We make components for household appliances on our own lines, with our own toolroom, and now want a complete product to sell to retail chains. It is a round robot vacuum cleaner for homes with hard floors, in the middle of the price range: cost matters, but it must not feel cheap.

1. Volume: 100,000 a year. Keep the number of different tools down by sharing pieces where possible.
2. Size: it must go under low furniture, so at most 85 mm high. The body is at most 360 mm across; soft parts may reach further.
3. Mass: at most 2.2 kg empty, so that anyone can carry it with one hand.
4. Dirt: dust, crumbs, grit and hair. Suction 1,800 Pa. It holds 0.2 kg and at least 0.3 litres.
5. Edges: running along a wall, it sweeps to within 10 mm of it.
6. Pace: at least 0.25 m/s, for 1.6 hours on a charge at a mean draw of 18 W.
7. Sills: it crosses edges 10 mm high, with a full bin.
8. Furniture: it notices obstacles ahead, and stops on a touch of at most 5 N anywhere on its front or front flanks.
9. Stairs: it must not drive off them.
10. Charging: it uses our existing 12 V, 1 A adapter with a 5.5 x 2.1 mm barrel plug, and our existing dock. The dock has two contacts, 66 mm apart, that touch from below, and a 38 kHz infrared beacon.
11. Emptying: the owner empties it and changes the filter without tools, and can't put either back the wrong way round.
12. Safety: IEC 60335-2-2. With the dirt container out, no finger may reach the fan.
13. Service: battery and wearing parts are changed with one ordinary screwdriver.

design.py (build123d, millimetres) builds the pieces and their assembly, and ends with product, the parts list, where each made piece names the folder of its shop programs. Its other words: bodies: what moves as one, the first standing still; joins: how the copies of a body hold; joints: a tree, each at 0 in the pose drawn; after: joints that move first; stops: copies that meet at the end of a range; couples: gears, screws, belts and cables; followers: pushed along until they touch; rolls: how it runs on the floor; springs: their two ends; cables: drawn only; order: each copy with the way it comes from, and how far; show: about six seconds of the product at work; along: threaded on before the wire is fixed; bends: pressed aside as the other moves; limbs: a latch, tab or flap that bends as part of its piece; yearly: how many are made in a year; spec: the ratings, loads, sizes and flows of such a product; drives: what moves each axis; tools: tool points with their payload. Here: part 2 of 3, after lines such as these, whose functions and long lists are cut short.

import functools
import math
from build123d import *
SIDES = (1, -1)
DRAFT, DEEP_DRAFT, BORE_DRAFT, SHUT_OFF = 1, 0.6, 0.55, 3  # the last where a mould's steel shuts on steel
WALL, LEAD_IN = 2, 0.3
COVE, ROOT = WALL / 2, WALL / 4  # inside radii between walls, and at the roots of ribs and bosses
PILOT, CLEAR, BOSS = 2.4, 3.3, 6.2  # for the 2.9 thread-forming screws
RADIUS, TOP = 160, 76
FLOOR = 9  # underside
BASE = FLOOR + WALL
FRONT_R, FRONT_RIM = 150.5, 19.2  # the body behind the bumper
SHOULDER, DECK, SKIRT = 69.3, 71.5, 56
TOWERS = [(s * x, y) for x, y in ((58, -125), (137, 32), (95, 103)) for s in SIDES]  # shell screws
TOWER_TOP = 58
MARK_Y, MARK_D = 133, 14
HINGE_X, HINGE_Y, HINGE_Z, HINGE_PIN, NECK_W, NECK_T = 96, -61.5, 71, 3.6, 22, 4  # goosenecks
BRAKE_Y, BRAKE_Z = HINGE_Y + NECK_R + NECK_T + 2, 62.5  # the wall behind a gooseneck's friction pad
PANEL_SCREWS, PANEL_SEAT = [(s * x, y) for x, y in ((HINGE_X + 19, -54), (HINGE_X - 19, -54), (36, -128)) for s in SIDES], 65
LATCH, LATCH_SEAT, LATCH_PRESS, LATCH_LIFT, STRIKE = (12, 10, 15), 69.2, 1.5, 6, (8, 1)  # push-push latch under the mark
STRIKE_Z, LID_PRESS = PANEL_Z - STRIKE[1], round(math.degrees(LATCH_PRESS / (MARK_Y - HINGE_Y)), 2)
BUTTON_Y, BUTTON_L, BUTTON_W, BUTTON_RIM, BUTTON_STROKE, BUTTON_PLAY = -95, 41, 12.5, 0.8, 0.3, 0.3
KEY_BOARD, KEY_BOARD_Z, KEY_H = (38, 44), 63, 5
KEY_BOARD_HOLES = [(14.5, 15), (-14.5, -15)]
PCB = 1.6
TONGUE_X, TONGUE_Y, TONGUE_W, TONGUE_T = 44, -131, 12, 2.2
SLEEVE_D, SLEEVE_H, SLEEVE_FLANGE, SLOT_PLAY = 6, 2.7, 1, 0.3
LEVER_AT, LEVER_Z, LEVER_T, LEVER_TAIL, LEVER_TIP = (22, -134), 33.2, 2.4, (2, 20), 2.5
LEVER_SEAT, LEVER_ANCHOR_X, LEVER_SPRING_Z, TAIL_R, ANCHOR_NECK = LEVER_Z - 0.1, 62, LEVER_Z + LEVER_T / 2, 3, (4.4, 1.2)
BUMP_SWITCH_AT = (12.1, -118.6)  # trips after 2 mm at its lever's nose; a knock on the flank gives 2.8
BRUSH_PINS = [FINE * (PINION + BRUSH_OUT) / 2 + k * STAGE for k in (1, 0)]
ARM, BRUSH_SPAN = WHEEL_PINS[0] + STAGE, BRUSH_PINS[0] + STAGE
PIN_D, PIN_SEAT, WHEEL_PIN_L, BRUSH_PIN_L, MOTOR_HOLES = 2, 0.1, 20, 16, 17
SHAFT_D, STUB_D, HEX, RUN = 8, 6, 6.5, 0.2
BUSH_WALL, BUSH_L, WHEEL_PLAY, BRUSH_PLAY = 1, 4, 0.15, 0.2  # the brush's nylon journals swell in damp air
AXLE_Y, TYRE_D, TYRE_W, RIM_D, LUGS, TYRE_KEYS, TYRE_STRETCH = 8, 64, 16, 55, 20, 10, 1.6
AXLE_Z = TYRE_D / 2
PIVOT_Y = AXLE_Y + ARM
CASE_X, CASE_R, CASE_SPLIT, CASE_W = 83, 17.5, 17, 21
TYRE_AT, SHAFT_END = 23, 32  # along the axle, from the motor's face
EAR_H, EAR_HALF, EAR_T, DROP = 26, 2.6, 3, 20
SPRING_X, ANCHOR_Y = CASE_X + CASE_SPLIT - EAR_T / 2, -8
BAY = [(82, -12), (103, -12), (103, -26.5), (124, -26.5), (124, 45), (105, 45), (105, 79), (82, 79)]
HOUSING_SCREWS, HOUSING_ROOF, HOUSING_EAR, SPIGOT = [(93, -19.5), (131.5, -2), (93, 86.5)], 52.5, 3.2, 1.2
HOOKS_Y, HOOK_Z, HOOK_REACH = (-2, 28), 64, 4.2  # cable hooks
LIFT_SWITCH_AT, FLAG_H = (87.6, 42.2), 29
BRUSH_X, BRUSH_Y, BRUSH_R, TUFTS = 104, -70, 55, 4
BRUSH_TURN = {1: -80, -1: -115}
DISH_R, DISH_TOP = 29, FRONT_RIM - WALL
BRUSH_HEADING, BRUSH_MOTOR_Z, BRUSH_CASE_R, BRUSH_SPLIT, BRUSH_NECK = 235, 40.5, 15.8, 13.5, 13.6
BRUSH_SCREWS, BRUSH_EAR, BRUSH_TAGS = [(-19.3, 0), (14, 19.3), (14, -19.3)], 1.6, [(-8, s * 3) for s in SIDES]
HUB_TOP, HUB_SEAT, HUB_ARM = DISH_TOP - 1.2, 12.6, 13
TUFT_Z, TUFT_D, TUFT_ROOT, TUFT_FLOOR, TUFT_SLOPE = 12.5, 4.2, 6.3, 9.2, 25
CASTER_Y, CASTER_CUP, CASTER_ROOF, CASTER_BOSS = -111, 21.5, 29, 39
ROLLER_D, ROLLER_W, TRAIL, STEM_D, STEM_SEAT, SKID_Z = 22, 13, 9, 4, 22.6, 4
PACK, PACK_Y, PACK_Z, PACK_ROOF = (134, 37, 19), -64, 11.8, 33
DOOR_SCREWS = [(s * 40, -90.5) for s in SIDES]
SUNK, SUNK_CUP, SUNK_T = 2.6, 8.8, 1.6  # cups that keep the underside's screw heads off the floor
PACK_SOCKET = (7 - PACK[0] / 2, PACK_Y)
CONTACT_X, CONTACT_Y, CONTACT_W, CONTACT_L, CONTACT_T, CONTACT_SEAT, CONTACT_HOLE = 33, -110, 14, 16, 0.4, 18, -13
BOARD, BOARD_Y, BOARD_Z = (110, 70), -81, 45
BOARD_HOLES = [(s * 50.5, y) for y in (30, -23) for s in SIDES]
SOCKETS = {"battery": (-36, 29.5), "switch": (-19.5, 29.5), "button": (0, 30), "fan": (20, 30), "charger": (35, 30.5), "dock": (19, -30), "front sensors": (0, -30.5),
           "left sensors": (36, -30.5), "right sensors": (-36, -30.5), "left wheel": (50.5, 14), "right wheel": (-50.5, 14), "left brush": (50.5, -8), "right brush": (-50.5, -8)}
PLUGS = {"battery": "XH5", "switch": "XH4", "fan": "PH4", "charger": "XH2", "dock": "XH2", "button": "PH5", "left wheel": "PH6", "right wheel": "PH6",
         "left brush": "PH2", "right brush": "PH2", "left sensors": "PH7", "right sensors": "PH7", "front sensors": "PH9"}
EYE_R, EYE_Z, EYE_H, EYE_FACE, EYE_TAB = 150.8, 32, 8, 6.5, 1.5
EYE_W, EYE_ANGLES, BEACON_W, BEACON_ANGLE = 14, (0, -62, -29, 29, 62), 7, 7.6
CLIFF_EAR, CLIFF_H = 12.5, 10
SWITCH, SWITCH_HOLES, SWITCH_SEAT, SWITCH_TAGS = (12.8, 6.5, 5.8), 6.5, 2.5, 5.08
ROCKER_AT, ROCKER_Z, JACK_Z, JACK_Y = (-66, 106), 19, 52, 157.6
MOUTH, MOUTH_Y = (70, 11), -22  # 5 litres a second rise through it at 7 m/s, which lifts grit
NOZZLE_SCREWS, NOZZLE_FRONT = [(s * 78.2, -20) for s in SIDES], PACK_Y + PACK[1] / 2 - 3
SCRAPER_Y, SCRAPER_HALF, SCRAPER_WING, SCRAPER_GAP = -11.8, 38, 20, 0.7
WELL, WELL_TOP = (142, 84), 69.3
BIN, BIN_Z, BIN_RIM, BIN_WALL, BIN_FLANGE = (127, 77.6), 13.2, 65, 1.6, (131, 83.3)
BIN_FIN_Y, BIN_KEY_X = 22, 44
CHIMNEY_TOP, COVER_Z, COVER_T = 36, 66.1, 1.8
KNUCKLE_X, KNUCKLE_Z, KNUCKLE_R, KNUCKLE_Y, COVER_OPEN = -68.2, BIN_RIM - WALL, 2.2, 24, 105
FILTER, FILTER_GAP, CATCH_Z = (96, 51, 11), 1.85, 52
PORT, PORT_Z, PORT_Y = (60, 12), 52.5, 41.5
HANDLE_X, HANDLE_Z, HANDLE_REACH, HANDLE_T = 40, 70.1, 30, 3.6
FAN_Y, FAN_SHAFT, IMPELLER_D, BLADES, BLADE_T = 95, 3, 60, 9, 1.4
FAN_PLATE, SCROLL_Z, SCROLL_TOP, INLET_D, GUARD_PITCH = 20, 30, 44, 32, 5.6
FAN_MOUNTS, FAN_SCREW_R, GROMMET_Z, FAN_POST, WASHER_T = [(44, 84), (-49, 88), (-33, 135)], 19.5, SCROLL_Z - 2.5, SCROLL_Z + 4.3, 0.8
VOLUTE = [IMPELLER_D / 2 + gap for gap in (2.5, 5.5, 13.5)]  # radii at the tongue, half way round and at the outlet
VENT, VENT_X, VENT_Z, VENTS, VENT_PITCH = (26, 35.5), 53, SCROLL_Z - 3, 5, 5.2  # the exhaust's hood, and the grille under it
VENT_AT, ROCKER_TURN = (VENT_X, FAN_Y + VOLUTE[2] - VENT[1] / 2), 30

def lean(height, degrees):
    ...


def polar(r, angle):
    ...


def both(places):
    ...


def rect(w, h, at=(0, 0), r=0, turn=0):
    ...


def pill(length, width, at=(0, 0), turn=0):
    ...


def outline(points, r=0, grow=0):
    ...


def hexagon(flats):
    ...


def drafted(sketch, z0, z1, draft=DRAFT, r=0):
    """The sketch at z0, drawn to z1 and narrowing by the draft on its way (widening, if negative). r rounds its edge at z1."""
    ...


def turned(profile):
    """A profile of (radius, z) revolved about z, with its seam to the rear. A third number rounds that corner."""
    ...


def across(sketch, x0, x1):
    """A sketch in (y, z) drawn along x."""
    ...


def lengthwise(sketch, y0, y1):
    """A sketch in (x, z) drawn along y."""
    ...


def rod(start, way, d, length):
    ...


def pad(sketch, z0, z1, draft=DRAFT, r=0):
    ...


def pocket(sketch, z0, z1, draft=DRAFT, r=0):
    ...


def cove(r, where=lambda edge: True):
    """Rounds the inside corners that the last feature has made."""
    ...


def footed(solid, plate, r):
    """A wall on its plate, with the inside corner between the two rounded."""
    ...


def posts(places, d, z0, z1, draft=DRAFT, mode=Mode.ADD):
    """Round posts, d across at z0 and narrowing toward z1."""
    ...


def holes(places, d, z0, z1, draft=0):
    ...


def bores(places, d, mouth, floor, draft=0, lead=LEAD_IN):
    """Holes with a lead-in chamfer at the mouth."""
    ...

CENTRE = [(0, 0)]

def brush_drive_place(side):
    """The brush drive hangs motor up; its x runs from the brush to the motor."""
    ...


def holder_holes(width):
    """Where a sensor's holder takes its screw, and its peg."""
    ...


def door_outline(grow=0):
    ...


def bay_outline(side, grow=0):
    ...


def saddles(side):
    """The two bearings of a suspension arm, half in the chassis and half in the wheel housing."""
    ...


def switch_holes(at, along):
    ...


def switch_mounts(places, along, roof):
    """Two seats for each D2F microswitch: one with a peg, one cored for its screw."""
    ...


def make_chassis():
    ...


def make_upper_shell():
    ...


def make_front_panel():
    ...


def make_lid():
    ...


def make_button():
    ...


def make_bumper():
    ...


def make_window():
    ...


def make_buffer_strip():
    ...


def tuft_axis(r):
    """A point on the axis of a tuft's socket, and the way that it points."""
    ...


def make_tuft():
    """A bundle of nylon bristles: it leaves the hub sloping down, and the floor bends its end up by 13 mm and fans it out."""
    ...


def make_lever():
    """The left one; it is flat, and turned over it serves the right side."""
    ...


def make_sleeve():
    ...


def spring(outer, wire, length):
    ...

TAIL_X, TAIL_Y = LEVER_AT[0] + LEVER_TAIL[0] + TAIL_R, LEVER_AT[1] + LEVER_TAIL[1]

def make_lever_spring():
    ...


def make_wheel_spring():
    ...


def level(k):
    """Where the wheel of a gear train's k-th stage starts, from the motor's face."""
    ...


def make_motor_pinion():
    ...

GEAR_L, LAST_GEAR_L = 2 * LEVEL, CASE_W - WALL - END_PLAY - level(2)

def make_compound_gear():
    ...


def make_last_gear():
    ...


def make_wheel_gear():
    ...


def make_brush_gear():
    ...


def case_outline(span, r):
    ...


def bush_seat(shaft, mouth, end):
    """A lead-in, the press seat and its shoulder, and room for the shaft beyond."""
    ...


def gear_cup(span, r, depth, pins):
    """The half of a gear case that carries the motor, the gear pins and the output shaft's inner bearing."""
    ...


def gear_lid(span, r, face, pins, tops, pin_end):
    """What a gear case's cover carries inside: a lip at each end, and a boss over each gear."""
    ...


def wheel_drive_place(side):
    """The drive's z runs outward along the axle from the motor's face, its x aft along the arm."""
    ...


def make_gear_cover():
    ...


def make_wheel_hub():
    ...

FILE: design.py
def make_tyre():
    low, middle, high = TYRE_AT + 1, TYRE_AT + (TYRE_W + 1) / 2, TYRE_AT + TYRE_W
    with BuildPart() as tyre:
        for z0, z1, turn in ((low, middle, 0), (middle, high, 180 / LUGS)):
            with BuildSketch(Plane.XY.offset(z0)):
                Circle(TYRE_D / 2)
                with PolarLocations(TYRE_D / 2, LUGS, turn + 180 / LUGS):
                    Rectangle(3.6, 3.8, mode=Mode.SUBTRACT)
            extrude(amount=z1 - z0)
        # Stretched on to the rim, and keyed to it
        holes(CENTRE, RIM_D - TYRE_STRETCH, low, high)
        with BuildSketch(Plane.XY.offset(low)):
            with PolarLocations(RIM_D / 2, TYRE_KEYS):
                Rectangle(2.2, 1.8)
        extrude(amount=high - low, mode=Mode.SUBTRACT)
    return tyre.part


def anchor_core(side):
    return rod((side * 60, ANCHOR_Y, AXLE_Z + EAR_H), (side, 0, 0), 2.2, SPRING_X - 60 + 2)


def wheel_arch(side, grow=0):
    with BuildSketch() as disc:
        with Locations((AXLE_Y, AXLE_Z)):
            Circle(TYRE_D / 2 + 1.8 + grow)
    plan = rect(BAY[3][0] - BAY[2][0] - 1.6 + 2 * grow, 100, (side * (BAY[2][0] + BAY[3][0] + 1) / 2, AXLE_Y))
    arch = (across(disc.sketch, -200, 200) & drafted(plan, AXLE_Z + 5, TOP, DEEP_DRAFT)).solid()
    return arch.fillet(COVE + grow, arch.edges().filter_by(GeomType.LINE, reverse=True))


def housing_body(side):
    return drafted(bay_outline(side, WALL), AXLE_Z, HOUSING_ROOF, DEEP_DRAFT)


def hook_shape(side, y):
    """The room that a cable hook takes, on the wall toward the bin well."""
    inner = BAY[0][0] - WALL - HOOK_REACH
    return drafted(rect(HOOK_REACH + 5.8, 9, (side * (inner + HOOK_REACH / 2 + 1.1), y)), AXLE_Z, HOOK_Z + WALL, 3)


def hook_cores(side):
    """The lane under each hook."""
    wall = BAY[0][0] - WALL - 0.3
    lane = outline([(side * x, z) for x, z in ((wall - 10, AXLE_Z), (wall, AXLE_Z), (wall - lean(HOOK_Z - AXLE_Z, DEEP_DRAFT), HOOK_Z), (wall - 10, HOOK_Z))])
    return [lengthwise(lane, -200, 200) & hook_shape(side, y) for y in HOOKS_Y]


def saddle_cores(side):
    """The steel in each saddle stands out beyond the wall, and leans there."""
    room = drafted(bay_outline(side, WALL + 1.6), AXLE_Z, HOUSING_ROOF, SHUT_OFF + 1)
    return [saddle & room for saddle in saddles(side)]


def wheel_housing(side):
    roof = HOUSING_ROOF - WALL
    stop = PIVOT_Y - EAR_HALF / math.cos(math.radians(DROP)) - lean(HOUSING_ROOF - AXLE_Z, DROP)
    screws = [(side * x, y) for x, y in HOUSING_SCREWS]
    with BuildPart() as housing:
        add(housing_body(side))
        add(wheel_arch(side, WALL - 0.2))
        cove(COVE, lambda edge: abs(edge.center().X) < BAY[2][0])
        # Hooks keep the harnesses beside the bin well, under its rim and away from the spring
        add([hook_shape(side, y) - core for y, core in zip(HOOKS_Y, hook_cores(side))])
        flange = footed(housing_body(side), drafted(rect(400, 400), AXLE_Z, AXLE_Z + HOUSING_EAR, 0), COVE)
        for (x, y), (dx, dy) in zip(screws, ((0, 1), (-side, 0), (0, -1))):
            add(flange & drafted(rect(11, 13, (x + 1.4 * dx, y + 1.4 * dy), 2, 90 * abs(dy)), AXLE_Z, roof))
        pocket(bay_outline(side), AXLE_Z, roof, DEEP_DRAFT, COVE)
        add(wheel_arch(side), mode=Mode.SUBTRACT)
        holes(screws, CLEAR, AXLE_Z + HOUSING_EAR, AXLE_Z, DRAFT)
        # It is located on two of the chassis' bosses: a round seat by the pivot, a slot at the front
        bores(screws[2:], BOSS + 0.1, AXLE_Z, AXLE_Z + SPIGOT)
        pocket(pill(BOSS + 0.8, BOSS + 0.15, screws[0], 90), AXLE_Z, AXLE_Z + SPIGOT, 2)
        add(saddles(side), mode=Mode.SUBTRACT)
        # The pad stops the arm's rise, the slot's front edge its drop
        pad(rect(14, 2, (side * (CASE_X + 9), AXLE_Y + 4)), roof, AXLE_Z + CASE_R - 0.02)
        pocket(rect(CASE_SPLIT - 3.4, PIVOT_Y + 6 - stop, (side * (CASE_X + CASE_SPLIT / 2 + 2.5), (PIVOT_Y + 6 + stop) / 2)), HOUSING_ROOF, roof, 0)
        # Spring anchor and the lift switch's seats
        fin = outline([(ANCHOR_Y - 5, HOUSING_ROOF), (ANCHOR_Y + EAR_HALF + 0.1, HOUSING_ROOF), (ANCHOR_Y + EAR_HALF - 0.05, AXLE_Z + EAR_H + 3), (ANCHOR_Y - EAR_HALF, AXLE_Z + EAR_H + 3)])
        add(across(fin, -200, 200) & drafted(rect(EAR_T, 30, (side * SPRING_X, ANCHOR_Y)), HOUSING_ROOF, TOP))
        add(anchor_core(side), mode=Mode.SUBTRACT)
        switch_mounts([(side * LIFT_SWITCH_AT[0], LIFT_SWITCH_AT[1])], (side, 0), HOUSING_ROOF)
    return housing.part


def make_left_wheel_housing():
    return wheel_housing(1)


def make_right_wheel_housing():
    return wheel_housing(-1)


# ---------------------------------------------------------------- side brushes

def brush_ears(z0, z1):
    for u, v in BRUSH_SCREWS:
        pad(pill(11.6, 8, (u + 1.8 * (v == 0), v - math.copysign(1.8, v) * (v != 0)), 90 * (v != 0)), z0, z1)
    holes(BRUSH_SCREWS, CLEAR, z0, z1)


def make_brush_gear_case():
    with BuildPart() as case:
        brush_ears(BRUSH_SPLIT, BRUSH_SPLIT - BRUSH_EAR)
        gear_cup(BRUSH_SPAN, BRUSH_CASE_R, BRUSH_SPLIT, BRUSH_PINS)
    return case.part


def make_brush_gear_cover():
    outside, end = BRUSH_SPLIT + WALL, BRUSH_MOTOR_Z - DISH_TOP - RUN
    with BuildPart() as cover:
        pad(case_outline(BRUSH_SPAN, BRUSH_CASE_R), BRUSH_SPLIT, outside)
        brush_ears(BRUSH_SPLIT, outside)
        posts([(u, 0) for u in BRUSH_PINS], 4.6, outside, outside + 2)
        gear_lid(BRUSH_SPAN, BRUSH_CASE_R, (BRUSH_SPLIT + 0.4, BRUSH_SPLIT + 0.4), BRUSH_PINS, [level(k) + GEAR_L for k in (0, 1)], PIN_SEAT + BRUSH_PIN_L)
        posts(CENTRE, BRUSH_NECK, outside, end)
        bush_seat(SHAFT_D, BRUSH_SPLIT, end)
    return cover.part


def tuft_sockets():
    """The floor of each socket, with z along the tuft."""
    floor, way = tuft_axis(TUFT_ROOT - 0.1)
    return [Rot(0, 0, k * 360 / TUFTS) * Plane(floor, z_dir=way).location for k in range(TUFTS)]


def hub_blank():
    """The brush hub as moulded."""
    low, half = HUB_SEAT - 3.4, TUFT_D / 2 + 1.3
    underside = [(4, low + 0.2), (TUFT_FLOOR, tuft_axis(TUFT_FLOOR)[0][2] - half), (HUB_ARM + 1, TUFT_Z - 1), (HUB_ARM + 1, HUB_TOP)]
    with BuildPart() as hub:
        posts(CENTRE, 2 * HUB_ARM + 2, HUB_TOP, HUB_TOP - 1.5)
        posts(CENTRE, 11, HUB_TOP, low, 3)
        # Four arms, which slope toward the floor
        arms = outline(underside + [(-r, z) for r, z in underside[::-1]])
        for turn in (0, 90):
            add(Rot(0, 0, turn) * (lengthwise(arms, -10, 10) & drafted(rect(2 * HUB_ARM, 2 * half + 1), HUB_TOP, 0)))
        # A well cores each arm out, and takes the tuft's glue
        depth = outline([(0, HUB_TOP), *((r, tuft_axis(r)[0][2] - 1.2) for r in (0, TUFT_FLOOR)), (HUB_ARM, TUFT_Z), (HUB_ARM, HUB_TOP)])
        well = lengthwise(depth, -10, 10) & drafted(rect(5.6, 3, (8.7, 0), 0.8), HUB_TOP, 0, DEEP_DRAFT)
        add([Rot(0, 0, k * 360 / TUFTS) * well for k in range(TUFTS)], mode=Mode.SUBTRACT)
        pocket(hexagon(HEX + 0.1), HUB_TOP, HUB_SEAT, DEEP_DRAFT)
        holes(CENTRE, 6.2, low, HUB_SEAT - 1.5, DRAFT)
        holes(CENTRE, CLEAR, low, HUB_SEAT)
    return hub.part


def make_brush_hub():
    with BuildPart() as hub:
        add(hub_blank())
        # The tufts' sockets are drilled, and end in the drill's point
        socket = turned([(0, -0.3 * TUFT_D), (TUFT_D / 2, 0), (TUFT_D / 2, HUB_ARM), (0, HUB_ARM)])
        add([place * socket for place in tuft_sockets()], mode=Mode.SUBTRACT)
    return hub.part


# ---------------------------------------------------------------- caster

FORK_TOP, FORK_R, CHEEK, SKID = CASTER_ROOF - WALL - 0.1, CASTER_CUP - 1.2, ROLLER_W / 2 + 0.6, WHEEL_PIN_L / 2 + 0.15


def about_axle(points):
    return outline([(TRAIL + y, ROLLER_D / 2 + z) for y, z in points])


def barb_cores():
    """The steel that reaches through the fork's top to part each spring leg from its jaw and form its barb."""
    high = FORK_TOP - ROLLER_D / 2
    blade = about_axle([(-0.45, -0.96), (-1.5, 0.09), (-2.7, high), (lean(high + 0.96, SHUT_OFF) - 0.45, high)])
    return [across(blade, -20, 20) & drafted(rect(7.4, 60, (s * (SKID - 0.5), 0)), FORK_TOP, 0, SHUT_OFF) for s in SIDES]


def fork_body():
    return turned([(0, FORK_TOP), (3, FORK_TOP), (3.2, FORK_TOP - 1), (FORK_R - 0.8, FORK_TOP - 1, COVE + 1.5), (FORK_R, BASE), (0, BASE)])


def make_caster_fork():
    r, top = FORK_R, FORK_TOP - 1
    high, low = top - 1 - ROLLER_D / 2, SKID_Z - ROLLER_D / 2
    skid = about_axle([(-r - TRAIL, high), (-r - TRAIL, 1.3), (-8, low), (-7, low), (-6.6, high)])
    brace = about_axle([(r - TRAIL, high), (r - TRAIL, 0), (5, 0), (2.9, -4), (1.8, -4), (0.6, -1), (-0.6, 0), (-0.9, high)])
    jaw = about_axle([(3.1, high), (2.9, -4), (1.8, -4), (1.02, -1.5), (1, 1), (-0.6, 1), (-0.9, high)])
    leg = about_axle([(-0.5, -0.8), (-0.5, -1.4), (-1.8, -3), (-3.6, -3), (-4.8, high), (-2, high)])
    with BuildPart() as fork:
        add(fork_body())
        add(turned([(0, BASE), (r - 1.5, BASE), (r - 2.2, top - 1.8, COVE), (4.2, top - 1.8, ROOT), (4.1, STEM_SEAT), (0, STEM_SEAT)]), mode=Mode.SUBTRACT)
        pocket(rect(2 * (CHEEK + 1), 10, (0, r - 1)), BASE, top - 1.8)  # the skirt is open behind the roller
        for s in SIDES:
            # Two skids lead a sill's edge down to the roller; in line with them, two braces tie the jaws to the skirt and shut the axle in at its ends
            runner, stay = (across(side, -20, 20) & drafted(rect(2.2, 60, (s * (SKID + 0.9), 0)), top - 1, 0, DEEP_DRAFT) for side in (skid, brace))
            # The axle snaps in between a jaw behind it, which takes a sill's push, and a spring leg ahead, so that the roller pulls out for cleaning
            cheek = across(jaw, -20, 20) & drafted(rect(4, 60, (s * (CHEEK + 1.8), 0)), top - 1, 0, DEEP_DRAFT)
            spring = across(leg, -20, 20) & drafted(rect(3, 60, (s * (CHEEK + 1.3), 0)), top - 1, 0, DEEP_DRAFT)
            roof = drafted(rect(60, 60), top - 1.8, top - 1, 0)
            add([footed(wall, roof, ROOT) & turned([(0, top - 1), (r - 1.7, top - 1), (r - 1.1, BASE), (r - 1.3, 0), (0, 0)]) for wall in (runner, stay, cheek, spring)])
        add(barb_cores(), mode=Mode.SUBTRACT)
        bores(CENTRE, STEM_D - 0.06, STEM_SEAT, FORK_TOP)
    return fork.part


def make_caster_roller():
    r, half = ROLLER_D / 2, ROLLER_W / 2
    with BuildPart() as roller:
        with BuildSketch(Plane.XZ):
            with BuildLine():
                ThreePointArc((r - 1.2, -half), (r, 0), (r - 1.2, half))
                upper = [(r - 2.6, half), (r - 2.8, 1), (2.9, 1), (2.7, half), ((PIN_D + RUN) / 2, half)]
                Polyline((r - 1.2, half), *upper, *[(x, -z) for x, z in upper[::-1]], (r - 1.2, -half))
            make_face()
        revolve(axis=Axis.Z)
    return roller.part


STEM_HEAD, STEM_END, CLIP_Z, CLIP_GROOVE, CLIP_W = (7, 1.4), CASTER_BOSS + 2.8, CASTER_BOSS + 0.2, 3.2, 0.65


def stem_profile():
    r, head = STEM_D / 2, STEM_HEAD[0] / 2
    return [(0, STEM_SEAT - STEM_HEAD[1]), (head - 0.3, STEM_SEAT - STEM_HEAD[1]), (head, STEM_SEAT - STEM_HEAD[1] + 0.3), (head, STEM_SEAT), (r, STEM_SEAT), (r, STEM_END - 0.4), (r - 0.4, STEM_END), (0, STEM_END)]


def make_caster_stem():
    with BuildPart() as stem:
        add(turned(stem_profile()))
        add(turned([(CLIP_GROOVE / 2, CLIP_Z), (STEM_D, CLIP_Z), (STEM_D, CLIP_Z + CLIP_W), (CLIP_GROOVE / 2, CLIP_Z + CLIP_W)]), mode=Mode.SUBTRACT)
    return stem.part


# ---------------------------------------------------------------- underside

def sunk_seats(places, face):
    posts(places, SUNK_CUP, face + WALL, face + SUNK + SUNK_T)
    holes(places, BOSS, face, face + SUNK, DRAFT)
    holes(places, CLEAR, face + SUNK, face + SUNK + SUNK_T)


def make_battery_door():
    with BuildPart() as door:
        extrude(Pos(0, 0, FLOOR) * door_outline(), WALL)
        for y in (-12, 0, 12):
            pad(rect(PACK[0] - 4, 1.2, (0, PACK_Y + y)), BASE, PACK_Z)
        # Two runners lead a sill's edge on to the nozzle
        runner = outline([(NOZZLE_FRONT - 24, FLOOR), (NOZZLE_FRONT - 2, FLOOR - 1.4), (NOZZLE_FRONT - 0.6, FLOOR - 1.4), (NOZZLE_FRONT - 0.5, FLOOR)])
        add([across(runner, x - 0.8, x + 0.8) for x in (-25, 25)])
        sunk_seats(DOOR_SCREWS, FLOOR)
    return door.part


def scraper_plan(width):
    """Straight behind the mouth, with two wings that reach forward and gather the dirt toward it."""
    half = [(SCRAPER_HALF, SCRAPER_Y), (SCRAPER_HALF + SCRAPER_WING, SCRAPER_Y - SCRAPER_WING)]
    with BuildSketch() as plan:
        with BuildLine() as way:
            FilletPolyline(*[(-x, y) for x, y in half[::-1]], *half, radius=8)
        SlotArc(way.wire(), width)
    return plan.sketch


def make_nozzle():
    under, front = FLOOR - WALL, NOZZLE_FRONT  # the front edge carries the rear of the battery door
    half = [(52, front), (84, MOUTH_Y - 2), (84, MOUTH_Y + 8), (SCRAPER_HALF + 8, SCRAPER_Y + 6)]
    with BuildPart() as nozzle:
        pad(outline(half + [(-x, y) for x, y in half[::-1]], 3), FLOOR, under)
        pad(rect(MOUTH[0] + 4, MOUTH[1] + 4, (0, MOUTH_Y), 5), FLOOR, BASE)
        # Nothing stiff hangs below the plate, and a ramp leads a sill under it
        add(across(outline([(front - 1, under + 1.1), (front - 1, under), (front + 4, under)]), -60, 60), mode=Mode.SUBTRACT)
        pocket(rect(MOUTH[0] + 0.3, MOUTH[1] + 0.3, (0, MOUTH_Y), 3.2), under, BASE)
        pocket(scraper_plan(4.4), FLOOR, FLOOR - 1, 0)
        pocket(scraper_plan(1.8), FLOOR - 1, under, 0)
        sunk_seats(NOZZLE_SCREWS, under)
    return nozzle.part


def make_scraper():
    """A soft blade, which folds over sills, on a flange that the nozzle clamps."""
    with BuildPart() as scraper:
        pad(scraper_plan(4), FLOOR, FLOOR - 1.1, 0)
        pad(scraper_plan(1.4), FLOOR - 1.1, SCRAPER_GAP, 1.5)
    return scraper.part


CONTACT_BEND, CONTACT_LIP, CONTACT_TAIL, CONTACT_Z = 0.6, 3.5, 9.5, FLOOR - 0.8


def make_dock_contact():
    """A sprung pad: lip, face, leg and the tail that is screwed down."""
    t, half = CONTACT_T, CONTACT_L / 2
    rise = CONTACT_SEAT - CONTACT_Z
    with BuildPart() as contact:
        with BuildSketch(Plane.YZ):
            with BuildLine():
                FilletPolyline((half - t / 2, CONTACT_LIP), (half - t / 2, t / 2), (t / 2 - half, t / 2), (t / 2 - half, rise + t / 2), (-half - CONTACT_TAIL, rise + t / 2), radius=CONTACT_BEND + t / 2)
            trace(line_width=t)
        extrude(amount=CONTACT_W / 2, both=True)
        holes([(0, CONTACT_HOLE)], CLEAR, rise - 1, rise + 1)
    return contact.part


# ---------------------------------------------------------------- bin and filter

BIN_FLOOR = BIN_Z + BIN_WALL
FILTER_Z = BIN_FLOOR + FILTER[1] / 2
FILTER_Y = BIN[1] / 2 - BIN_WALL - lean(BIN_RIM - FILTER_Z, DRAFT) - FILTER_GAP  # its sealing face, which leans with the rear wall
FILTER_WEDGE = lean(FILTER[1], DRAFT + 0.5)


def port_core(length):
    """The window through which the fan draws from the bin."""
    return Plane((0, BIN[1] / 2 - 4, PORT_Z), x_dir=(1, 0, 0), z_dir=(0, 1, 0)) * drafted(rect(*PORT, r=3), 0, length, -DRAFT)


def bin_room():
    room = drafted(rect(BIN[0] - 2 * BIN_WALL, BIN[1] - 2 * BIN_WALL, r=4.5), BIN_RIM, BIN_FLOOR)
    return room.fillet(1.4, room.faces().sort_by(Axis.Z)[0].edges())


def knuckle(arm):
    """The end view of one half of the cover's hinge."""
    with BuildSketch() as sketch:
        add(outline(arm))
        with Locations((KNUCKLE_X, KNUCKLE_Z)):
            Circle(KNUCKLE_R)
    return sketch.sketch


def knuckle_core(side, d, length):
    return rod((KNUCKLE_X, side * (KNUCKLE_Y - 5), KNUCKLE_Z), (0, side, 0), d, length)


def make_dust_bin():
    front = FILTER_Y + lean(FILTER[1] / 2, DRAFT) - FILTER[2] - FILTER_WEDGE - 0.05
    with BuildPart() as rim:
        pad(rect(*BIN_FLANGE, r=8), BIN_RIM - WALL, BIN_RIM)
        pad(rect(*BIN, r=6), BIN_RIM - WALL, BIN_RIM - 2 * WALL)
        cove(BIN_WALL / 2)
    with BuildPart() as tub:
        pad(rect(*BIN, r=6), BIN_RIM - WALL, BIN_Z)
        fillet(tub.faces().sort_by(Axis.Z)[0].edges(), 3)  # leads it past the port's gasket
        for k in range(-2, 3):  # ribs for the cover's latch
            pad(rect(6, 1.6, (BIN_FLANGE[0] / 2 - 3, 3.6 * k)), BIN_RIM - WALL, CATCH_Z)
            cove(ROOT)
        # Fins guide it in the well, where the port's gasket pushes it forward; the odd one is a key, so it goes in one way round only
        for fin in (rect(1.9, 6, (-BIN_KEY_X, WELL[1] / 2 - 3.55)), *(rect(WELL[0] - 0.7, 1.9, (0, s * BIN_FIN_Y)) for s in SIDES), *(rect(1.9, WELL[1] - 0.7, (s * 52, -0.2)) for s in SIDES)):
            pad(fin, BIN_RIM - WALL, BIN_Z + 4, 0.5)
            cove(ROOT)
        add(rim.part)
        for s in SIDES:  # lugs for the cover's hinge
            add(lengthwise(knuckle([(KNUCKLE_X, KNUCKLE_Z), (-BIN[0] / 2, KNUCKLE_Z), (-BIN[0] / 2, BIN_RIM), (KNUCKLE_X, BIN_RIM)]), s * (KNUCKLE_Y - 4.6), s * (KNUCKLE_Y - 0.3)))
        add(bin_room(), mode=Mode.SUBTRACT)
        # Chimney over the nozzle, with a ledge for the flap
        pad(rect(MOUTH[0] + 2 * BIN_WALL, MOUTH[1] + 2 * BIN_WALL, (0, MOUTH_Y), 4.6), BIN_FLOOR, CHIMNEY_TOP)
        cove(BIN_WALL / 2)
        pocket(rect(*MOUTH, (0, MOUTH_Y), 3), BIN_Z, CHIMNEY_TOP - BIN_WALL)
        pocket(rect(MOUTH[0] - 2.4, MOUTH[1] - 3, (0, MOUTH_Y + 0.8), 2.4), CHIMNEY_TOP - BIN_WALL, CHIMNEY_TOP)
        # Guides for the filter, and feet
        for s in SIDES:
            guide = drafted(rect(6, 20, (s * (FILTER[0] / 2 - 0.2), front + 7.9)), BIN_FLOOR, BIN_RIM - 1, 0.5)
            slot = drafted(rect(FILTER[0] + 1.5, 30, (0, front + 15)), BIN_RIM, BIN_FLOOR, 0.5)
            add((guide - slot) & bin_room())
            cove(ROOT)
        pad(rect(1.6, 5, (0, front - 5)), BIN_FLOOR, BIN_FLOOR + 8)  # stops a filter that is upside down
        for x, y in both([(55, -30), (55, 30)]):
            pad(rect(1.6, 8, (x, y)), BIN_Z, BASE)
            cove(ROOT)
        add([port_core(6), *(knuckle_core(s, PIN_D + RUN, 6) for s in SIDES)], mode=Mode.SUBTRACT)
    return tub.part


LATCH_W, LATCH_ROOT, LATCH_END = 18, BIN_FLANGE[0] / 2 + 1.85, CATCH_Z - 8


def latch_width():
    return drafted(rect(200, LATCH_W), COVER_Z + COVER_T, LATCH_END - 1, SHUT_OFF)


def catch_cores():
    """The steel that reaches through the cover to form the latch's barb, and down its back to the finger tab."""
    back = outline([(LATCH_ROOT, COVER_Z), (LATCH_ROOT + 0.2, CATCH_Z - 3), (LATCH_ROOT + 3.1, LATCH_END + 0.9), (LATCH_ROOT + 7, LATCH_END + 0.9), (LATCH_ROOT + 9, COVER_Z)])
    edge, low, high = BIN_FLANGE[0] / 2, CATCH_Z - 0.05, COVER_Z + COVER_T
    blade = outline([(edge - 1.05, low), (edge + 0.25, low), (edge + 0.25 + lean(high - low, DRAFT), high), (edge - 1.05 - lean(high - low, SHUT_OFF), high)])
    return [lengthwise(core, -20, 20) & latch_width() for core in (blade, back)]


def pin_core(side, length):
    return rod((side * (HANDLE_X - 9.5), 0, HANDLE_Z), (side, 0, 0), PIN_D - 0.03, length)


def make_bin_cover():
    edge, top, barb, hinged = BIN_FLANGE[0] / 2, COVER_Z + COVER_T, CATCH_Z - 0.05, KNUCKLE_X - KNUCKLE_R - 0.1
    with BuildPart() as cover:
        pad(rect(LATCH_ROOT - hinged, BIN_FLANGE[1], ((LATCH_ROOT + hinged) / 2, 0), 8), COVER_Z, top)
        with BuildSketch(mode=Mode.PRIVATE) as lip:
            add(rect(BIN[0] - 2 * BIN_WALL - 0.5, BIN[1] - 2 * BIN_WALL - 0.5, r=4.3))
            add(rect(BIN[0] - 2 * BIN_WALL - 3, BIN[1] - 2 * BIN_WALL - 3, r=3), mode=Mode.SUBTRACT)
            add(rect(FILTER[0] + 12, 30, (0, BIN[1] / 2)), mode=Mode.SUBTRACT)
        extrude(Pos(0, 0, COVER_Z) * lip.sketch, 2.8, dir=(0, 0, -1))
        # One latch, with a tab for the fingertip, and two hinge knuckles
        latch = [(edge - 1, COVER_Z), (edge - 1, barb - 0.6), (edge + 0.6, barb - 3.6), (LATCH_ROOT + 2, LATCH_END), (LATCH_ROOT + 3.05, LATCH_END), (LATCH_ROOT + 3.1, LATCH_END + 0.9),
                 (LATCH_ROOT + 0.2, CATCH_Z - 3), (LATCH_ROOT, COVER_Z)]
        add(lengthwise(outline(latch), -20, 20) & latch_width())
        for s in SIDES:
            arm = [(KNUCKLE_X + k * (KNUCKLE_R + flare), z) for k, flare, z in ((-1, 0, KNUCKLE_Z), (1, 0, KNUCKLE_Z), (1, 0.05, COVER_Z), (-1, 0.05, COVER_Z))]
            add(lengthwise(knuckle(arm), -60, 60) & drafted(rect(200, 8, (0, s * (KNUCKLE_Y + 4))), COVER_Z, KNUCKLE_Z - 3))
            add(knuckle_core(s, PIN_D - 0.03, 15), mode=Mode.SUBTRACT)
            # Lugs for the handle, and the pads that it rests on
            pad(rect(9.2, 5.4, (s * (HANDLE_X - 4.9), 0), 1), top, HANDLE_Z + 2.6)
            add(pin_core(s, 10), mode=Mode.SUBTRACT)
            pad(rect(12, 3, (0, s * (HANDLE_REACH - 3.5))), top, HANDLE_Z - HANDLE_T / 2)
        add(catch_cores()[0], mode=Mode.SUBTRACT)
    return cover.part


def eye_core(side, length):
    return rod((side * (HANDLE_X - 1), 0, 0), (side, 0, 0), PIN_D + RUN, length)


def make_bin_handle():
    half = HANDLE_T / 2
    with BuildSketch() as side_view:
        Circle(2.1)
        add(outline([(0, -2.1), (0, 2.1), (-5, half), (-HANDLE_REACH, half), (-HANDLE_REACH, -half), (-5, -half)]))
    with BuildPart() as handle:
        with BuildSketch(mode=Mode.PRIVATE) as bail:
            add(rect(2 * HANDLE_X + 8, 2 * HANDLE_REACH, r=9))
            add(rect(2 * HANDLE_X, 2 * HANDLE_REACH - 14, r=4), mode=Mode.SUBTRACT)
        pad(bail.sketch, 0, 3)
        pad(bail.sketch, 0, -3)
        add(across(side_view.sketch, -60, 60), mode=Mode.INTERSECT)
        add([eye_core(s, 6) for s in SIDES], mode=Mode.SUBTRACT)
    return handle.part


PLEATS = FILTER[0] - 4.4, FILTER[1] - 4.4, FILTER[2] - 4


def make_filter_frame():
    half, deep = FILTER[1] / 2, FILTER[2] + FILTER_WEDGE
    with BuildPart() as frame:
        pad(rect(*FILTER[:2], r=1), 0, deep, DEEP_DRAFT)
        # A wedge, so that the bin's guides press its gasket on as it goes home
        add(across(outline([(-half, 0), (half, 0), (half, deep), (-half, FILTER[2])]), -FILTER[0], FILTER[0]), mode=Mode.INTERSECT)
        pocket(rect(PLEATS[0] + 0.3, PLEATS[1] + 0.3), deep, 1.5, DEEP_DRAFT)
        for k in (-1, 0, 1):
            pocket(rect(27, FILTER[1] - 10, (29.5 * k, 0), 2), 1.5, 0)
        # A tab to pull it by, and a lug that lands on the bin's rim if it is back to front
        pad(rect(24, 1.6, (0, half - 1.1)), deep - 1, deep + 10, DEEP_DRAFT)
        pad(rect(8, 1.6, (30, 1.1 - half)), FILTER[2] - 1, FILTER[2] + 5, DEEP_DRAFT)
    return frame.part


# Die-cut pieces: outside, hole and free thickness. The gaskets are squeezed by 25 to 30 %, the hinge pads by 33 %.
# The gaskets' "foam" is extra-soft microcellular urethane, 4 kPa at 25 % (modulus 0.016 MPa), so that each presses with 3 to 5 N;
# the pre-filter's and the exhaust pad's is reticulated urethane of 45 ppi
MOUTH_GASKET = (MOUTH[0] + 8, MOUTH[1] + 8), MOUTH, 3
COVER_GASKET = (BIN[0] + 2.9, BIN[1] + 2.9), (BIN[0] - 2 * BIN_WALL, BIN[1] - 2 * BIN_WALL), 1.5
PORT_GASKET = (PORT[0] + 8, PORT[1] + 8), PORT, 4

FLAP, EXHAUST_PAD = ((MOUTH[0] + 2, MOUTH[1] + 2.4), None, 0.5), ((VENT[0] + 2 * WALL, VENT[1] + 2 * WALL), None, 4)
FILTER_GASKET = (FILTER[0], FILTER[1] - 2.4), (FILTER[0] - 7, FILTER[1] - 9.4), 2.5
PREFILTER = (PLEATS[0] + 0.8, PLEATS[1] + 0.8), None, 2
HINGE_PAD = (NECK_W - 2, DECK - BRAKE_Z), None, 3
CUT_CORNER = 4


def die_cut(outside, hole, thickness):
    with BuildPart() as piece:
        with BuildSketch():
            RectangleRounded(*outside, CUT_CORNER + 3 * bool(hole))
            if hole:
                RectangleRounded(*hole, CUT_CORNER, mode=Mode.SUBTRACT)
        extrude(amount=thickness)
    return piece.part


def make_mouth_gasket():
    return die_cut(*MOUTH_GASKET)


def make_cover_gasket():
    return die_cut(*COVER_GASKET)


def make_port_gasket():
    return die_cut(*PORT_GASKET)


def make_filter_gasket():
    return die_cut(*FILTER_GASKET)


def make_prefilter():
    return die_cut(*PREFILTER)


def make_hinge_pad():
    return die_cut(*HINGE_PAD)


def make_flap():
    return die_cut(*FLAP)


def make_exhaust_pad():
    return die_cut(*EXHAUST_PAD)


# ---------------------------------------------------------------- fan; built about its own axis

FAN_SCREWS = [polar(FAN_SCREW_R, a) for a in (30, 150, 270)]
FAN_EARS = [(x, y - FAN_Y) for x, y in FAN_MOUNTS]


def volute(grow):
    """Two half circles that open clockwise from the tongue to a straight outlet, and the hood over the exhaust."""
    tongue, side, back = VOLUTE
    throat, front = back - 16 - grow, back - VENT[1] - grow
    near, far = VENT_X - VENT[0] / 2 - grow, VENT_X + VENT[0] / 2 + grow
    first, second = (tongue + side) / 2 + grow, (side + back) / 2 + grow
    meet = math.sqrt(first**2 - (throat - (tongue - side) / 2) ** 2)
    with BuildSketch() as sketch:
        with BuildLine():
            ThreePointArc((meet, throat), (first, (tongue - side) / 2), (0, -side - grow))
            ThreePointArc((0, -side - grow), (-second, (back - side) / 2), (0, back + grow))
            Polyline((0, back + grow), (far, back + grow), (far, front), (near, front), (near, throat), (meet, throat))
        make_face()
        for corner, r in (((meet, throat), 1.2), ((near, throat), 3.5 - grow), *((at, 6 + grow) for at in ((far, back + grow), (far, front), (near, front)))):
            fillet(sketch.vertices().sort_by_distance((*corner, 0))[0], r)
    return sketch.sketch


def make_fan_scroll():
    floor = SCROLL_Z + WALL
    with BuildPart() as scroll:
        pad(volute(WALL), floor, SCROLL_TOP)
        flange = footed(scroll.part, drafted(rect(200, 200), floor, SCROLL_Z, 0), COVE)
        pad(volute(WALL), floor, SCROLL_Z)
        for x, y in FAN_EARS:
            k = 1 - 5 / math.hypot(x, y)
            add(flange & drafted(pill(23, 13, (k * x, k * y), math.degrees(math.atan2(y, x))), SCROLL_TOP, SCROLL_Z, 0))
        pocket(volute(0), SCROLL_TOP, floor, r=COVE)
        pocket(rect(VENT[0] - 3, VENT[1] - 3, (VENT_X, VENT_AT[1] - FAN_Y), 5), floor, SCROLL_Z)
        holes(FAN_EARS, 7.5, SCROLL_Z, floor)
        # The motor's cup and the bosses for its plate
        with BuildSketch(mode=Mode.PRIVATE) as cup:
            Circle(16.6)
            with Locations(*FAN_SCREWS):
                Circle(BOSS / 2)
            fillet(cup.vertices().group_by(SortBy.DISTANCE)[0].filter_by(lambda corner: abs(corner.Y) > 1), COVE)
        pad(cup.sketch, FAN_PLATE, SCROLL_Z, -DRAFT)
        cove(COVE)
        bores(FAN_SCREWS, PILOT, FAN_PLATE, SCROLL_Z, BORE_DRAFT)
        holes(CENTRE, 30, floor, FAN_PLATE, DRAFT)
    return scroll.part


def duct(grow, reach=0):
    """The room in the fan's duct: it narrows from the port to beyond the inlet."""
    start, end = PORT_Y - FAN_Y - reach, 18 + grow
    rows = [(start, PORT[0] + 2 * grow, PORT[1] + 1 + 2 * grow), (end, 36 + 2 * grow, PORT[1] - 0.6 + 2 * grow)]
    with BuildPart() as room:
        for y, wide, high in rows:
            with BuildSketch(Plane.XZ.offset(-y)):
                with Locations((0, PORT_Z)):
                    Trapezoid(wide + lean(high, DRAFT), high, 90 - DRAFT)
        loft(ruled=True)
        fillet(room.edges().filter_by_position(Axis.Y, start + 1, end + 1), COVE)
    return room.part


def make_fan_cover():
    front, flange = PORT_Y - FAN_Y, PORT_GASKET[0]
    with BuildPart() as cover:
        pad(volute(WALL - lean(SCROLL_TOP - SCROLL_Z - WALL, DRAFT)), SCROLL_TOP, SCROLL_TOP + WALL)
        wide, narrow = PORT[0] / 2 + WALL + 0.2, 18 + WALL + 0.2
        pad(outline([(wide + 0.7, front - 3), (narrow, 20.2), (-narrow, 20.2), (-wide - 0.7, front - 3)], 3.5), SCROLL_TOP, PORT_Z + PORT[1] / 2 + 2.2, r=COVE + WALL)
        cove(COVE, lambda edge: edge.length > WALL + 0.1)
        pad(rect(flange[0] + 2, 4.6, (0, front)), PORT_Z - flange[1] / 2, PORT_Z + flange[1] / 2, DEEP_DRAFT)
        split(bisect_by=Plane.XZ.offset(-front), keep=Keep.BOTTOM)
        add(duct(0), mode=Mode.SUBTRACT)
        # Five bars across the inlet keep fingers and litter from the impeller
        with BuildSketch(mode=Mode.PRIVATE) as inlet:
            Circle(INLET_D / 2)
            with GridLocations(GUARD_PITCH, 0, 5, 1):
                Rectangle(1.4, INLET_D, mode=Mode.SUBTRACT)
        pocket(inlet.sketch, SCROLL_TOP, SCROLL_TOP + 3)
        # A tongue sets it inside the scroll for welding
        extrude(Pos(0, 0, SCROLL_TOP) * (volute(-0.1) - volute(-1.2)), 1.2, dir=(0, 0, -1))
    return cover.part


def make_impeller():
    back, r, bore = SCROLL_Z + WALL + 1, IMPELLER_D / 2, (FAN_SHAFT - 0.03) / 2  # glass-filled nylon takes only a light press on the knurled shaft
    with BuildSketch() as blade:
        with BuildLine():
            way = ThreePointArc(polar(13, 0), polar(21, 42), polar(r - 0.8, 72))
        SlotArc(way, BLADE_T)
    with BuildPart() as impeller:
        add(turned([(bore, back - 1.5), (4, back - 1.5), (4.05, back, ROOT), (r + 1, back), (r + 1, back + 1.5), (5.5, back + 1.5), (3.6, back + 3.5), (3.2, back + 7), (bore, back + 7)]))
        with PolarLocations(0, BLADES):
            add(drafted(blade.sketch, back + 1.5, SCROLL_TOP - 0.6))
        # The blades' roots are rounded, and run out at the rim
        cove(BLADE_T / 2)
        posts(CENTRE, IMPELLER_D, SCROLL_Z, SCROLL_TOP, 0, Mode.INTERSECT)
    return impeller.part


# ---------------------------------------------------------------- boards

def board(size, places):
    with BuildPart() as bare:
        with BuildSketch():
            RectangleRounded(*size, 2)
            with Locations(*places):
                Circle(1.6, mode=Mode.SUBTRACT)
        extrude(amount=PCB)
    return bare.part


def make_main_board():
    return board(BOARD, BOARD_HOLES)


def make_button_board():
    return board(KEY_BOARD, KEY_BOARD_HOLES)


# ---------------------------------------------------------------- bought parts

def tapping_screw(length):
    with BuildPart() as screw:
        add(turned([(0, -length), (0.3, -length), (1.45, 2.32 - length), (1.45, 0), (2.75, 0), (2.75, 1.39), (1.8, 2.41), (0, 2.41)]))
        for turn in (0, 90):
            pocket(rect(2.9, 0.7, turn=turn), 2.41, 1.11, 0)
    return screw.part


def make_motor_screw():
    with BuildPart() as screw:
        add(turned([(0, -5), (1.15, -5), (1.5, -4.64), (1.5, 0), (2.8, 0), (2.8, 1.08), (1.6, 2.4), (0, 2.4)]))
        for turn in (0, 90):
            pocket(rect(2.9, 0.7, turn=turn), 2.4, 0.97, 0)
    return screw.part


def make_switch_screw():
    with BuildPart() as screw:
        add(turned([(0, -10), (0.7, -10), (1, -9.5), (1, 0), (1.75, 0), (1.75, 0.9), (1.2, 1.4), (0, 1.4)]))
        for turn in (0, 90):
            pocket(rect(2, 0.5, turn=turn), 1.4, 0.6, 0)
    return screw.part


def dowel(length):
    with BuildPart() as pin:
        posts(CENTRE, PIN_D, 0, length, 0)
        chamfer(pin.edges().filter_by(GeomType.CIRCLE), 0.2)
    return pin.part


def bush(shaft):
    with BuildPart() as sleeve:
        add(spring(shaft + 2 * BUSH_WALL, BUSH_WALL, BUSH_L))
        chamfer(sleeve.edges().filter_by(GeomType.CIRCLE), 0.2)
    return sleeve.part


def plug_housing(pins, pitch):
    """A JST PH (2.0) or XH (2.5) crimp housing about the middle of its contacts, from the socket's floor."""
    length, width, deep = ((pins - 1) * pitch + 2.4, 3, 5) if pitch == 2 else ((pins - 1) * pitch + 3.4, 4.2, 6.4)
    with BuildPart() as housing:
        pad(rect(length, width, (0, -0.54)), 0, deep + 0.1, 0)
        pad(rect(length + 1.4, width + 1, (0, -0.54)), deep + 0.1, deep + 2, 0)
        holes([(pitch * (k - (pins - 1) / 2), 0) for k in range(pins)], 0.8, 0, deep + 2)
    return housing.part


def make_latch():
    """Case of the lid's latch: its flange stands on z = 0, and two barbs snap under a 2 mm panel."""
    with BuildPart() as case:
        pad(rect(LATCH[0] + 4, LATCH[1] + 4, r=1), 0, 1, 0)
        pad(rect(*LATCH[:2]), 0, -LATCH[2], 0)
        for s in SIDES:
            add(lengthwise(outline([(s * LATCH[0] / 2, -WALL - 0.05), (s * (LATCH[0] / 2 + 0.6), -WALL - 0.05), (s * LATCH[0] / 2, -WALL - 4)]), -2, 2))
        holes(CENTRE, 7.1, 1, -10 - LATCH_PRESS)
    return case.part


def make_latch_plunger():
    with BuildPart() as plunger:
        posts(CENTRE, 7, -10, STRIKE_Z - LATCH_SEAT, 0)
    return plunger.part


def make_strike():
    with BuildPart() as strike:
        posts(CENTRE, STRIKE[0], 0, STRIKE[1], 0)
    return strike.part


def make_washer():
    return spring(9, 2.9, WASHER_T)


def make_clip():
    with BuildPart() as clip:
        add(spring(7, 1.9, 0.6))
        pocket(outline([(0, -1.35), (4, -1.6), (4, 1.6), (0, 1.35)]), 0, 0.6, 0)
    return clip.part


def make_grommet():
    with BuildPart() as grommet:
        add(turned([(2.5, 0), (5, 0), (5, 2.5), (3.75, 2.5), (3.75, 4.5), (5, 4.5), (5, 7), (2.5, 7)]))
    return grommet.part


def motor_can(d, length):
    """The can of a brushed motor: its face on z = 0 with two M3 holes."""
    with BuildPart() as can:
        posts(CENTRE, d, 0, -length, 0)
        fillet(can.edges().filter_by(GeomType.CIRCLE), 0.8)
        posts(CENTRE, 6.3, 0, 1.6, 0)
        holes([(0, s * MOTOR_HOLES / 2) for s in SIDES], 3, 0, -3.5)
        holes(CENTRE, PIN_D + 0.06, 1.6, -length)
    return can.part


WHEEL_MOTOR, BRUSH_MOTOR = (24.4, 31), (32, 19.5)


def make_wheel_motor():
    back = -WHEEL_MOTOR[1]
    with BuildPart() as motor:
        add(motor_can(*WHEEL_MOTOR))
        # Encoder board with its Hall sensor and socket
        posts(CENTRE, 23, back, back - 1.6, 0)
        pad(rect(4, 1.6, (0, 9)), back - 1.6, back - 5, 0)
        pad(rect(3.5, 9, (8.6, 0)), back - 1.6, back - 5.5, 0)
        holes(CENTRE, 3, back, back - 1.6)
    return motor.part


def make_wheel_rotor():
    back = -WHEEL_MOTOR[1]
    with BuildPart() as rotor:
        posts(CENTRE, PIN_D, level(1), back - 5, 0)
        posts(CENTRE, 12, back - 2.5, back - 5, 0)
    return rotor.part


def make_brush_motor():
    back = -BRUSH_MOTOR[1]
    with BuildPart() as motor:
        add(motor_can(*BRUSH_MOTOR))
        posts(CENTRE, 7, back, back - 1, 0)
        for tag in BRUSH_TAGS:
            pad(rect(2, 0.5, tag), back, back - 2.5, 0)
    return motor.part


def make_brush_rotor():
    with BuildPart() as rotor:
        posts(CENTRE, PIN_D, level(1), 0.5 - BRUSH_MOTOR[1], 0)
    return rotor.part


def make_fan_motor():
    """Steel plate with the driver board, bearing tube and windings of a brushless outrunner."""
    with BuildPart() as motor:
        posts(CENTRE, 46, FAN_PLATE, FAN_PLATE - WALL, 0)
        posts(CENTRE, 8, FAN_PLATE, FAN_PLATE + 8.5, 0)
        posts(CENTRE, 21, FAN_PLATE + 2, FAN_PLATE + 8, 0)
        pad(rect(10, 8, (25, 0)), FAN_PLATE - WALL, FAN_PLATE + 3, 0)
        holes(CENTRE, 3.06, FAN_PLATE - 1, FAN_PLATE + 8.5)
        holes(FAN_SCREWS, CLEAR, FAN_PLATE, FAN_PLATE - WALL)
    return motor.part


def make_fan_rotor():
    top, r = SCROLL_Z + WALL - 1, FAN_SHAFT / 2
    with BuildPart() as rotor:
        add(turned([(0, FAN_PLATE - 0.8), (r, FAN_PLATE - 0.8), (r, FAN_PLATE + 8.7), (3, FAN_PLATE + 8.7), (3, top - 1), (10.8, top - 1), (10.8, FAN_PLATE + 1.2), (13, FAN_PLATE + 1.2), (13, top), (r, top), (r, top + 9), (0, top + 9)]))
    return rotor.part


def make_battery():
    with BuildPart() as pack:
        add(across(rect(PACK[1], PACK[2], (0, PACK[2] / 2), 8.5), -PACK[0] / 2, PACK[0] / 2))
        # JST XH socket
        pad(rect(5.8, 14.9, (PACK_SOCKET[0], 0)), PACK[2], PACK[2] + 7, 0)
        pocket(rect(4.35, 13.5, (PACK_SOCKET[0], 0)), PACK[2] + 7, PACK[2] + 0.7, 0)
    return pack.part


def make_microswitch():
    """Lying on its side about z = 0, its holes on the x axis, the leaf toward +y. It trips when the leaf's tip is at y = 6.8."""
    with BuildPart() as switch:
        with Locations((0, 1.75)):
            Box(*SWITCH)
        with Locations(*[(x, -3.25) for x in (-SWITCH_TAGS, 0, SWITCH_TAGS)]):
            Box(0.9, 3.5, 0.4)
        holes(switch_holes((0, 0), (1, 0)), 2.06, -SWITCH[2] / 2, SWITCH[2] / 2)
        pocket(rect(0.3, 4, (-5.75, 3)), -1.8, 1.8, 0)
    return switch.part


def make_switch_leaf():
    with BuildPart() as leaf:
        with BuildSketch():
            Polygon((-5.9, 1), (-5.6, 1), (-5.6, 5.2), (6.2, 7.15), (6.15, 7.4), (-5.9, 5.4), align=None)
        extrude(amount=1.8, both=True)
    return leaf.part


def sensor_holder(width, lenses):
    """It looks toward -y. Each lens lies at the bottom of a tube of its own, whose mouth meets the window."""
    screw, peg = holder_holes(width)
    with BuildPart() as sensor:
        pad(rect(width, EYE_FACE + 2.5, (0, (2.5 - EYE_FACE) / 2), 0.6), 0, EYE_H, 0)
        pad(pill(12, 7, (screw[0] - 2.5, 0)), 0, EYE_TAB, 0)
        add([rod((x, -EYE_FACE, EYE_H / 2), (0, 1, 0), 4.4, 3) for x in lenses], mode=Mode.SUBTRACT)
        holes([screw], CLEAR, 0, EYE_TAB)
        holes([peg], 2.15, 0, 2.5)
    return sensor.part


def make_obstacle_sensor():
    """Infrared lamp and receiver; the wall between them reaches the window, so the receiver doesn't see the window's own echo."""
    with BuildPart() as sensor:
        add(sensor_holder(EYE_W, (-3.5, 3.5)))
        pad(rect(1.6, 1, (0, 0.35 - EYE_FACE)), 0, EYE_H, 0)
    return sensor.part


def make_beacon_receiver():
    return sensor_holder(BEACON_W, (0,))


def make_cliff_sensor():
    with BuildPart() as sensor:
        pad(rect(16, 7), 0, CLIFF_H + 1.5, 0)
        pad(pill(14, 7, (CLIFF_EAR - 3.5, 0)), CLIFF_H, CLIFF_H + 1.5, 0)
        holes([(CLIFF_EAR, 0)], CLEAR, CLIFF_H, CLIFF_H + 1.5)
        holes([(s * 3.8, 0) for s in SIDES], 4, 0, 1)
    return sensor.part


def make_key():
    with BuildPart() as key:
        pad(rect(6, 6), 0, 3.5, 0)
        holes(CENTRE, 3.6, 3.5, 2.5 - BUTTON_STROKE)
    return key.part


def make_key_plunger():
    with BuildPart() as plunger:
        posts(CENTRE, 3.5, 2.5, KEY_H, 0)
    return plunger.part


def make_main_switch():
    with BuildPart() as switch:
        pad(rect(21, 15), 0, 2, 0)
        pad(rect(19, 12.7), 0, -11, 0)
        add(Rot(0, 0, -90) * across(outline([(-8.3, 2), (8.3, 2), (8.3, 5.09), (-8.3, 3.08)]), -5, 5))
        for s in SIDES:
            pad(rect(0.8, 4.8, (s * 3.5, 0)), -11, -17.1, 0)
            add(Rot(0, 0, -90 * s) * across(outline([(9.5, -1.85), (10.1, -1.85), (9.5, -6)]), -2, 2))
    return switch.part


def make_socket():
    with BuildPart() as socket:
        add(turned([(0, -13), (3.25, -13), (3.25, -8), (4, -8), (4, 0), (5, 0), (5, 2), (2.85, 2), (2.85, -7), (1, -7), (1, 1), (0, 1)]))
    return socket.part


def make_socket_nut():
    with BuildPart() as nut:
        pad(hexagon(13), 0, 4, 0)
        holes(CENTRE, 8, 0, 4)
    return nut.part


def make_filter_pleats():
    folds, (length, high, deep) = 24, PLEATS
    crest = [(length * (k / (2 * folds) - 0.5), (deep - 0.9) * (k % 2)) for k in range(2 * folds + 1)]
    with BuildPart() as pleats:
        with BuildSketch(Plane.XZ):
            Polygon(*crest, *[(x, z + 0.9) for x, z in crest[::-1]], align=None)
        extrude(amount=high / 2, both=True)
    return pleats.part


# ---------------------------------------------------------------- assembly

HAND = {1: "left", -1: "right"}
UP, DOWN, AHEAD, AFT = [0, 0, 1], [0, 0, -1], [0, -1, 0], [0, 1, 0]
FLIP = Rot(180, 0, 0)
WHEEL_DRIVES, BRUSH_DRIVES = [wheel_drive_place(s) for s in SIDES], [brush_drive_place(s) for s in SIDES]
WHEEL_MOTORS, BRUSH_MOTORS = [p * Pos(ARM, 0) for p in WHEEL_DRIVES], [p * Pos(BRUSH_SPAN, 0) for p in BRUSH_DRIVES]
BRUSHES = [Pos(s * BRUSH_X, BRUSH_Y) * Rot(0, 0, BRUSH_TURN[s]) for s in SIDES]
BUMP_SWITCHES = [Plane((s * BUMP_SWITCH_AT[0], BUMP_SWITCH_AT[1], CASTER_ROOF + SWITCH_SEAT + SWITCH[2] / 2), x_dir=AFT, z_dir=(0, 0, -s)).location for s in SIDES]
LIFT_SWITCHES = [Plane((s * LIFT_SWITCH_AT[0], LIFT_SWITCH_AT[1], HOUSING_ROOF + SWITCH_SEAT + SWITCH[2] / 2), x_dir=(s, 0, 0), z_dir=(0, 0, s)).location for s in SIDES]
FAN, CASTER, KEY = Pos(0, FAN_Y), Pos(0, CASTER_Y), Pos(0, BUTTON_Y, KEY_BOARD_Z + PCB)
PACK_PLUG = Pos(PACK_SOCKET[0] - 0.54, PACK_Y, PACK_Z + PACK[2] + 0.7) * Rot(0, 0, 90)
FILTER_PLACE = Pos(0, FILTER_Y, FILTER_Z) * Rot(90 - DRAFT, 0, 0)
JACK, ROCKER = Pos(0, JACK_Y, JACK_Z) * Rot(-90, 0, 0), Pos(*ROCKER_AT, ROCKER_Z) * Rot(0, 0, ROCKER_TURN) * FLIP
SPRING_Y, SPRING_Z = ANCHOR_Y + EAR_HALF, AXLE_Z + EAR_H


def at(places, z, from_below=False):
    return [Pos(x, y, z) * (FLIP if from_below else Pos()) for x, y in places]


def plug_place(socket):
    x, y = SOCKETS[socket]
    return Pos(x, BOARD_Y + y, BOARD_Z + PCB + 0.75) * Rot(0, 0, 90 * (abs(x) == BOARD_HOLES[0][0]))


def plugs(kind):
    housing = plug_housing(int(kind[2]), 2 if kind[0] == "P" else 2.5)
    return [plug_place(socket) * housing for socket in PLUGS if PLUGS[socket] == kind]


def outward(side, x, y, z):
    return Pos(side * x, y, z) * Rot(0, 90 * side, 0)


if __name__ == "__main__":
    screw, short_screw, motor_screw, switch_screw = tapping_screw(9.5), tapping_screw(6.5), make_motor_screw(), make_switch_screw()
    pinion, gear, last_gear, wheel_gear, brush_gear = make_motor_pinion(), make_compound_gear(), make_last_gear(), make_wheel_gear(), make_brush_gear()
    gear_cover, hub, tyre, wheel_motor, wheel_rotor, wheel_spring = make_gear_cover(), make_wheel_hub(), make_tyre(), make_wheel_motor(), make_wheel_rotor(), make_wheel_spring()
    brush_case, brush_cover, brush_motor, brush_rotor, brush_hub, tuft = make_brush_gear_case(), make_brush_gear_cover(), make_brush_motor(), make_brush_rotor(), make_brush_hub(), make_tuft()
    sleeve, lever, lever_spring, switch, leaf, contact = make_sleeve(), make_lever(), make_lever_spring(), make_microswitch(), make_switch_leaf(), make_dock_contact()
    eye, beacon, cliff, grommet, washer, hinge_pad = make_obstacle_sensor(), make_beacon_receiver(), make_cliff_sensor(), make_grommet(), make_washer(), make_hinge_pad()
    long_pin, pin, short_pin, shaft_bush, stub_bush = dowel(WHEEL_PIN_L), dowel(BRUSH_PIN_L), dowel(14), bush(SHAFT_D), bush(STUB_D)
    assembly = Compound(children=[
        make_chassis(),  # Chassis-1
        make_upper_shell(),  # Upper shell-1
        make_front_panel(),  # Front panel-1
        make_lid(),  # Lid-1
        *[Pos(s * HINGE_X, BRAKE_Y, (DECK + BRAKE_Z) / 2) * Rot(90, 0, 0) * hinge_pad for s in SIDES],  # Hinge pad
        Pos(0, MARK_Y, LATCH_SEAT) * make_latch(),  # Lid latch-1
        Pos(0, MARK_Y, LATCH_SEAT) * make_latch_plunger(),  # Latch plunger-1
        Pos(0, MARK_Y, STRIKE_Z) * make_strike(),  # Latch strike-1
        *[p * screw for p in at(TOWERS, TOWER_TOP - WALL, True)],  # Shell screw
        *[p * screw for p in at(PANEL_SCREWS, PANEL_SEAT - WALL, True)],  # Panel screw
        Pos(0, BUTTON_Y) * make_button(),  # Button-1
        Pos(0, BUTTON_Y, KEY_BOARD_Z) * make_button_board(),  # Button board-1
        KEY * make_key(),  # Key-1
        KEY * make_key_plunger(),  # Key plunger-1
        *[Pos(0, BUTTON_Y) * p * screw for p in at(KEY_BOARD_HOLES, KEY_BOARD_Z, True)],  # Button board screw
        make_bumper(),  # Bumper-1
        make_window(),  # Window-1
        make_buffer_strip(),  # Buffer strip-1
        *[p * lever for p in (Pos(*LEVER_AT, LEVER_Z), Pos(-LEVER_AT[0], LEVER_AT[1], LEVER_Z + LEVER_T) * Rot(0, 180, 0))],  # Lever
        *[p * sleeve for p in at(both([LEVER_AT]), LEVER_SEAT) + at(both([(TONGUE_X, TONGUE_Y)]), FRONT_RIM)],  # Sleeve
        *[Pos(0, 0, SLEEVE_H + SLEEVE_FLANGE) * p * screw for p in at(both([LEVER_AT]), LEVER_SEAT) + at(both([(TONGUE_X, TONGUE_Y)]), FRONT_RIM)],  # Sleeve screw
        *[outward(s, TAIL_X, TAIL_Y, LEVER_SPRING_Z) * lever_spring for s in SIDES],  # Lever spring
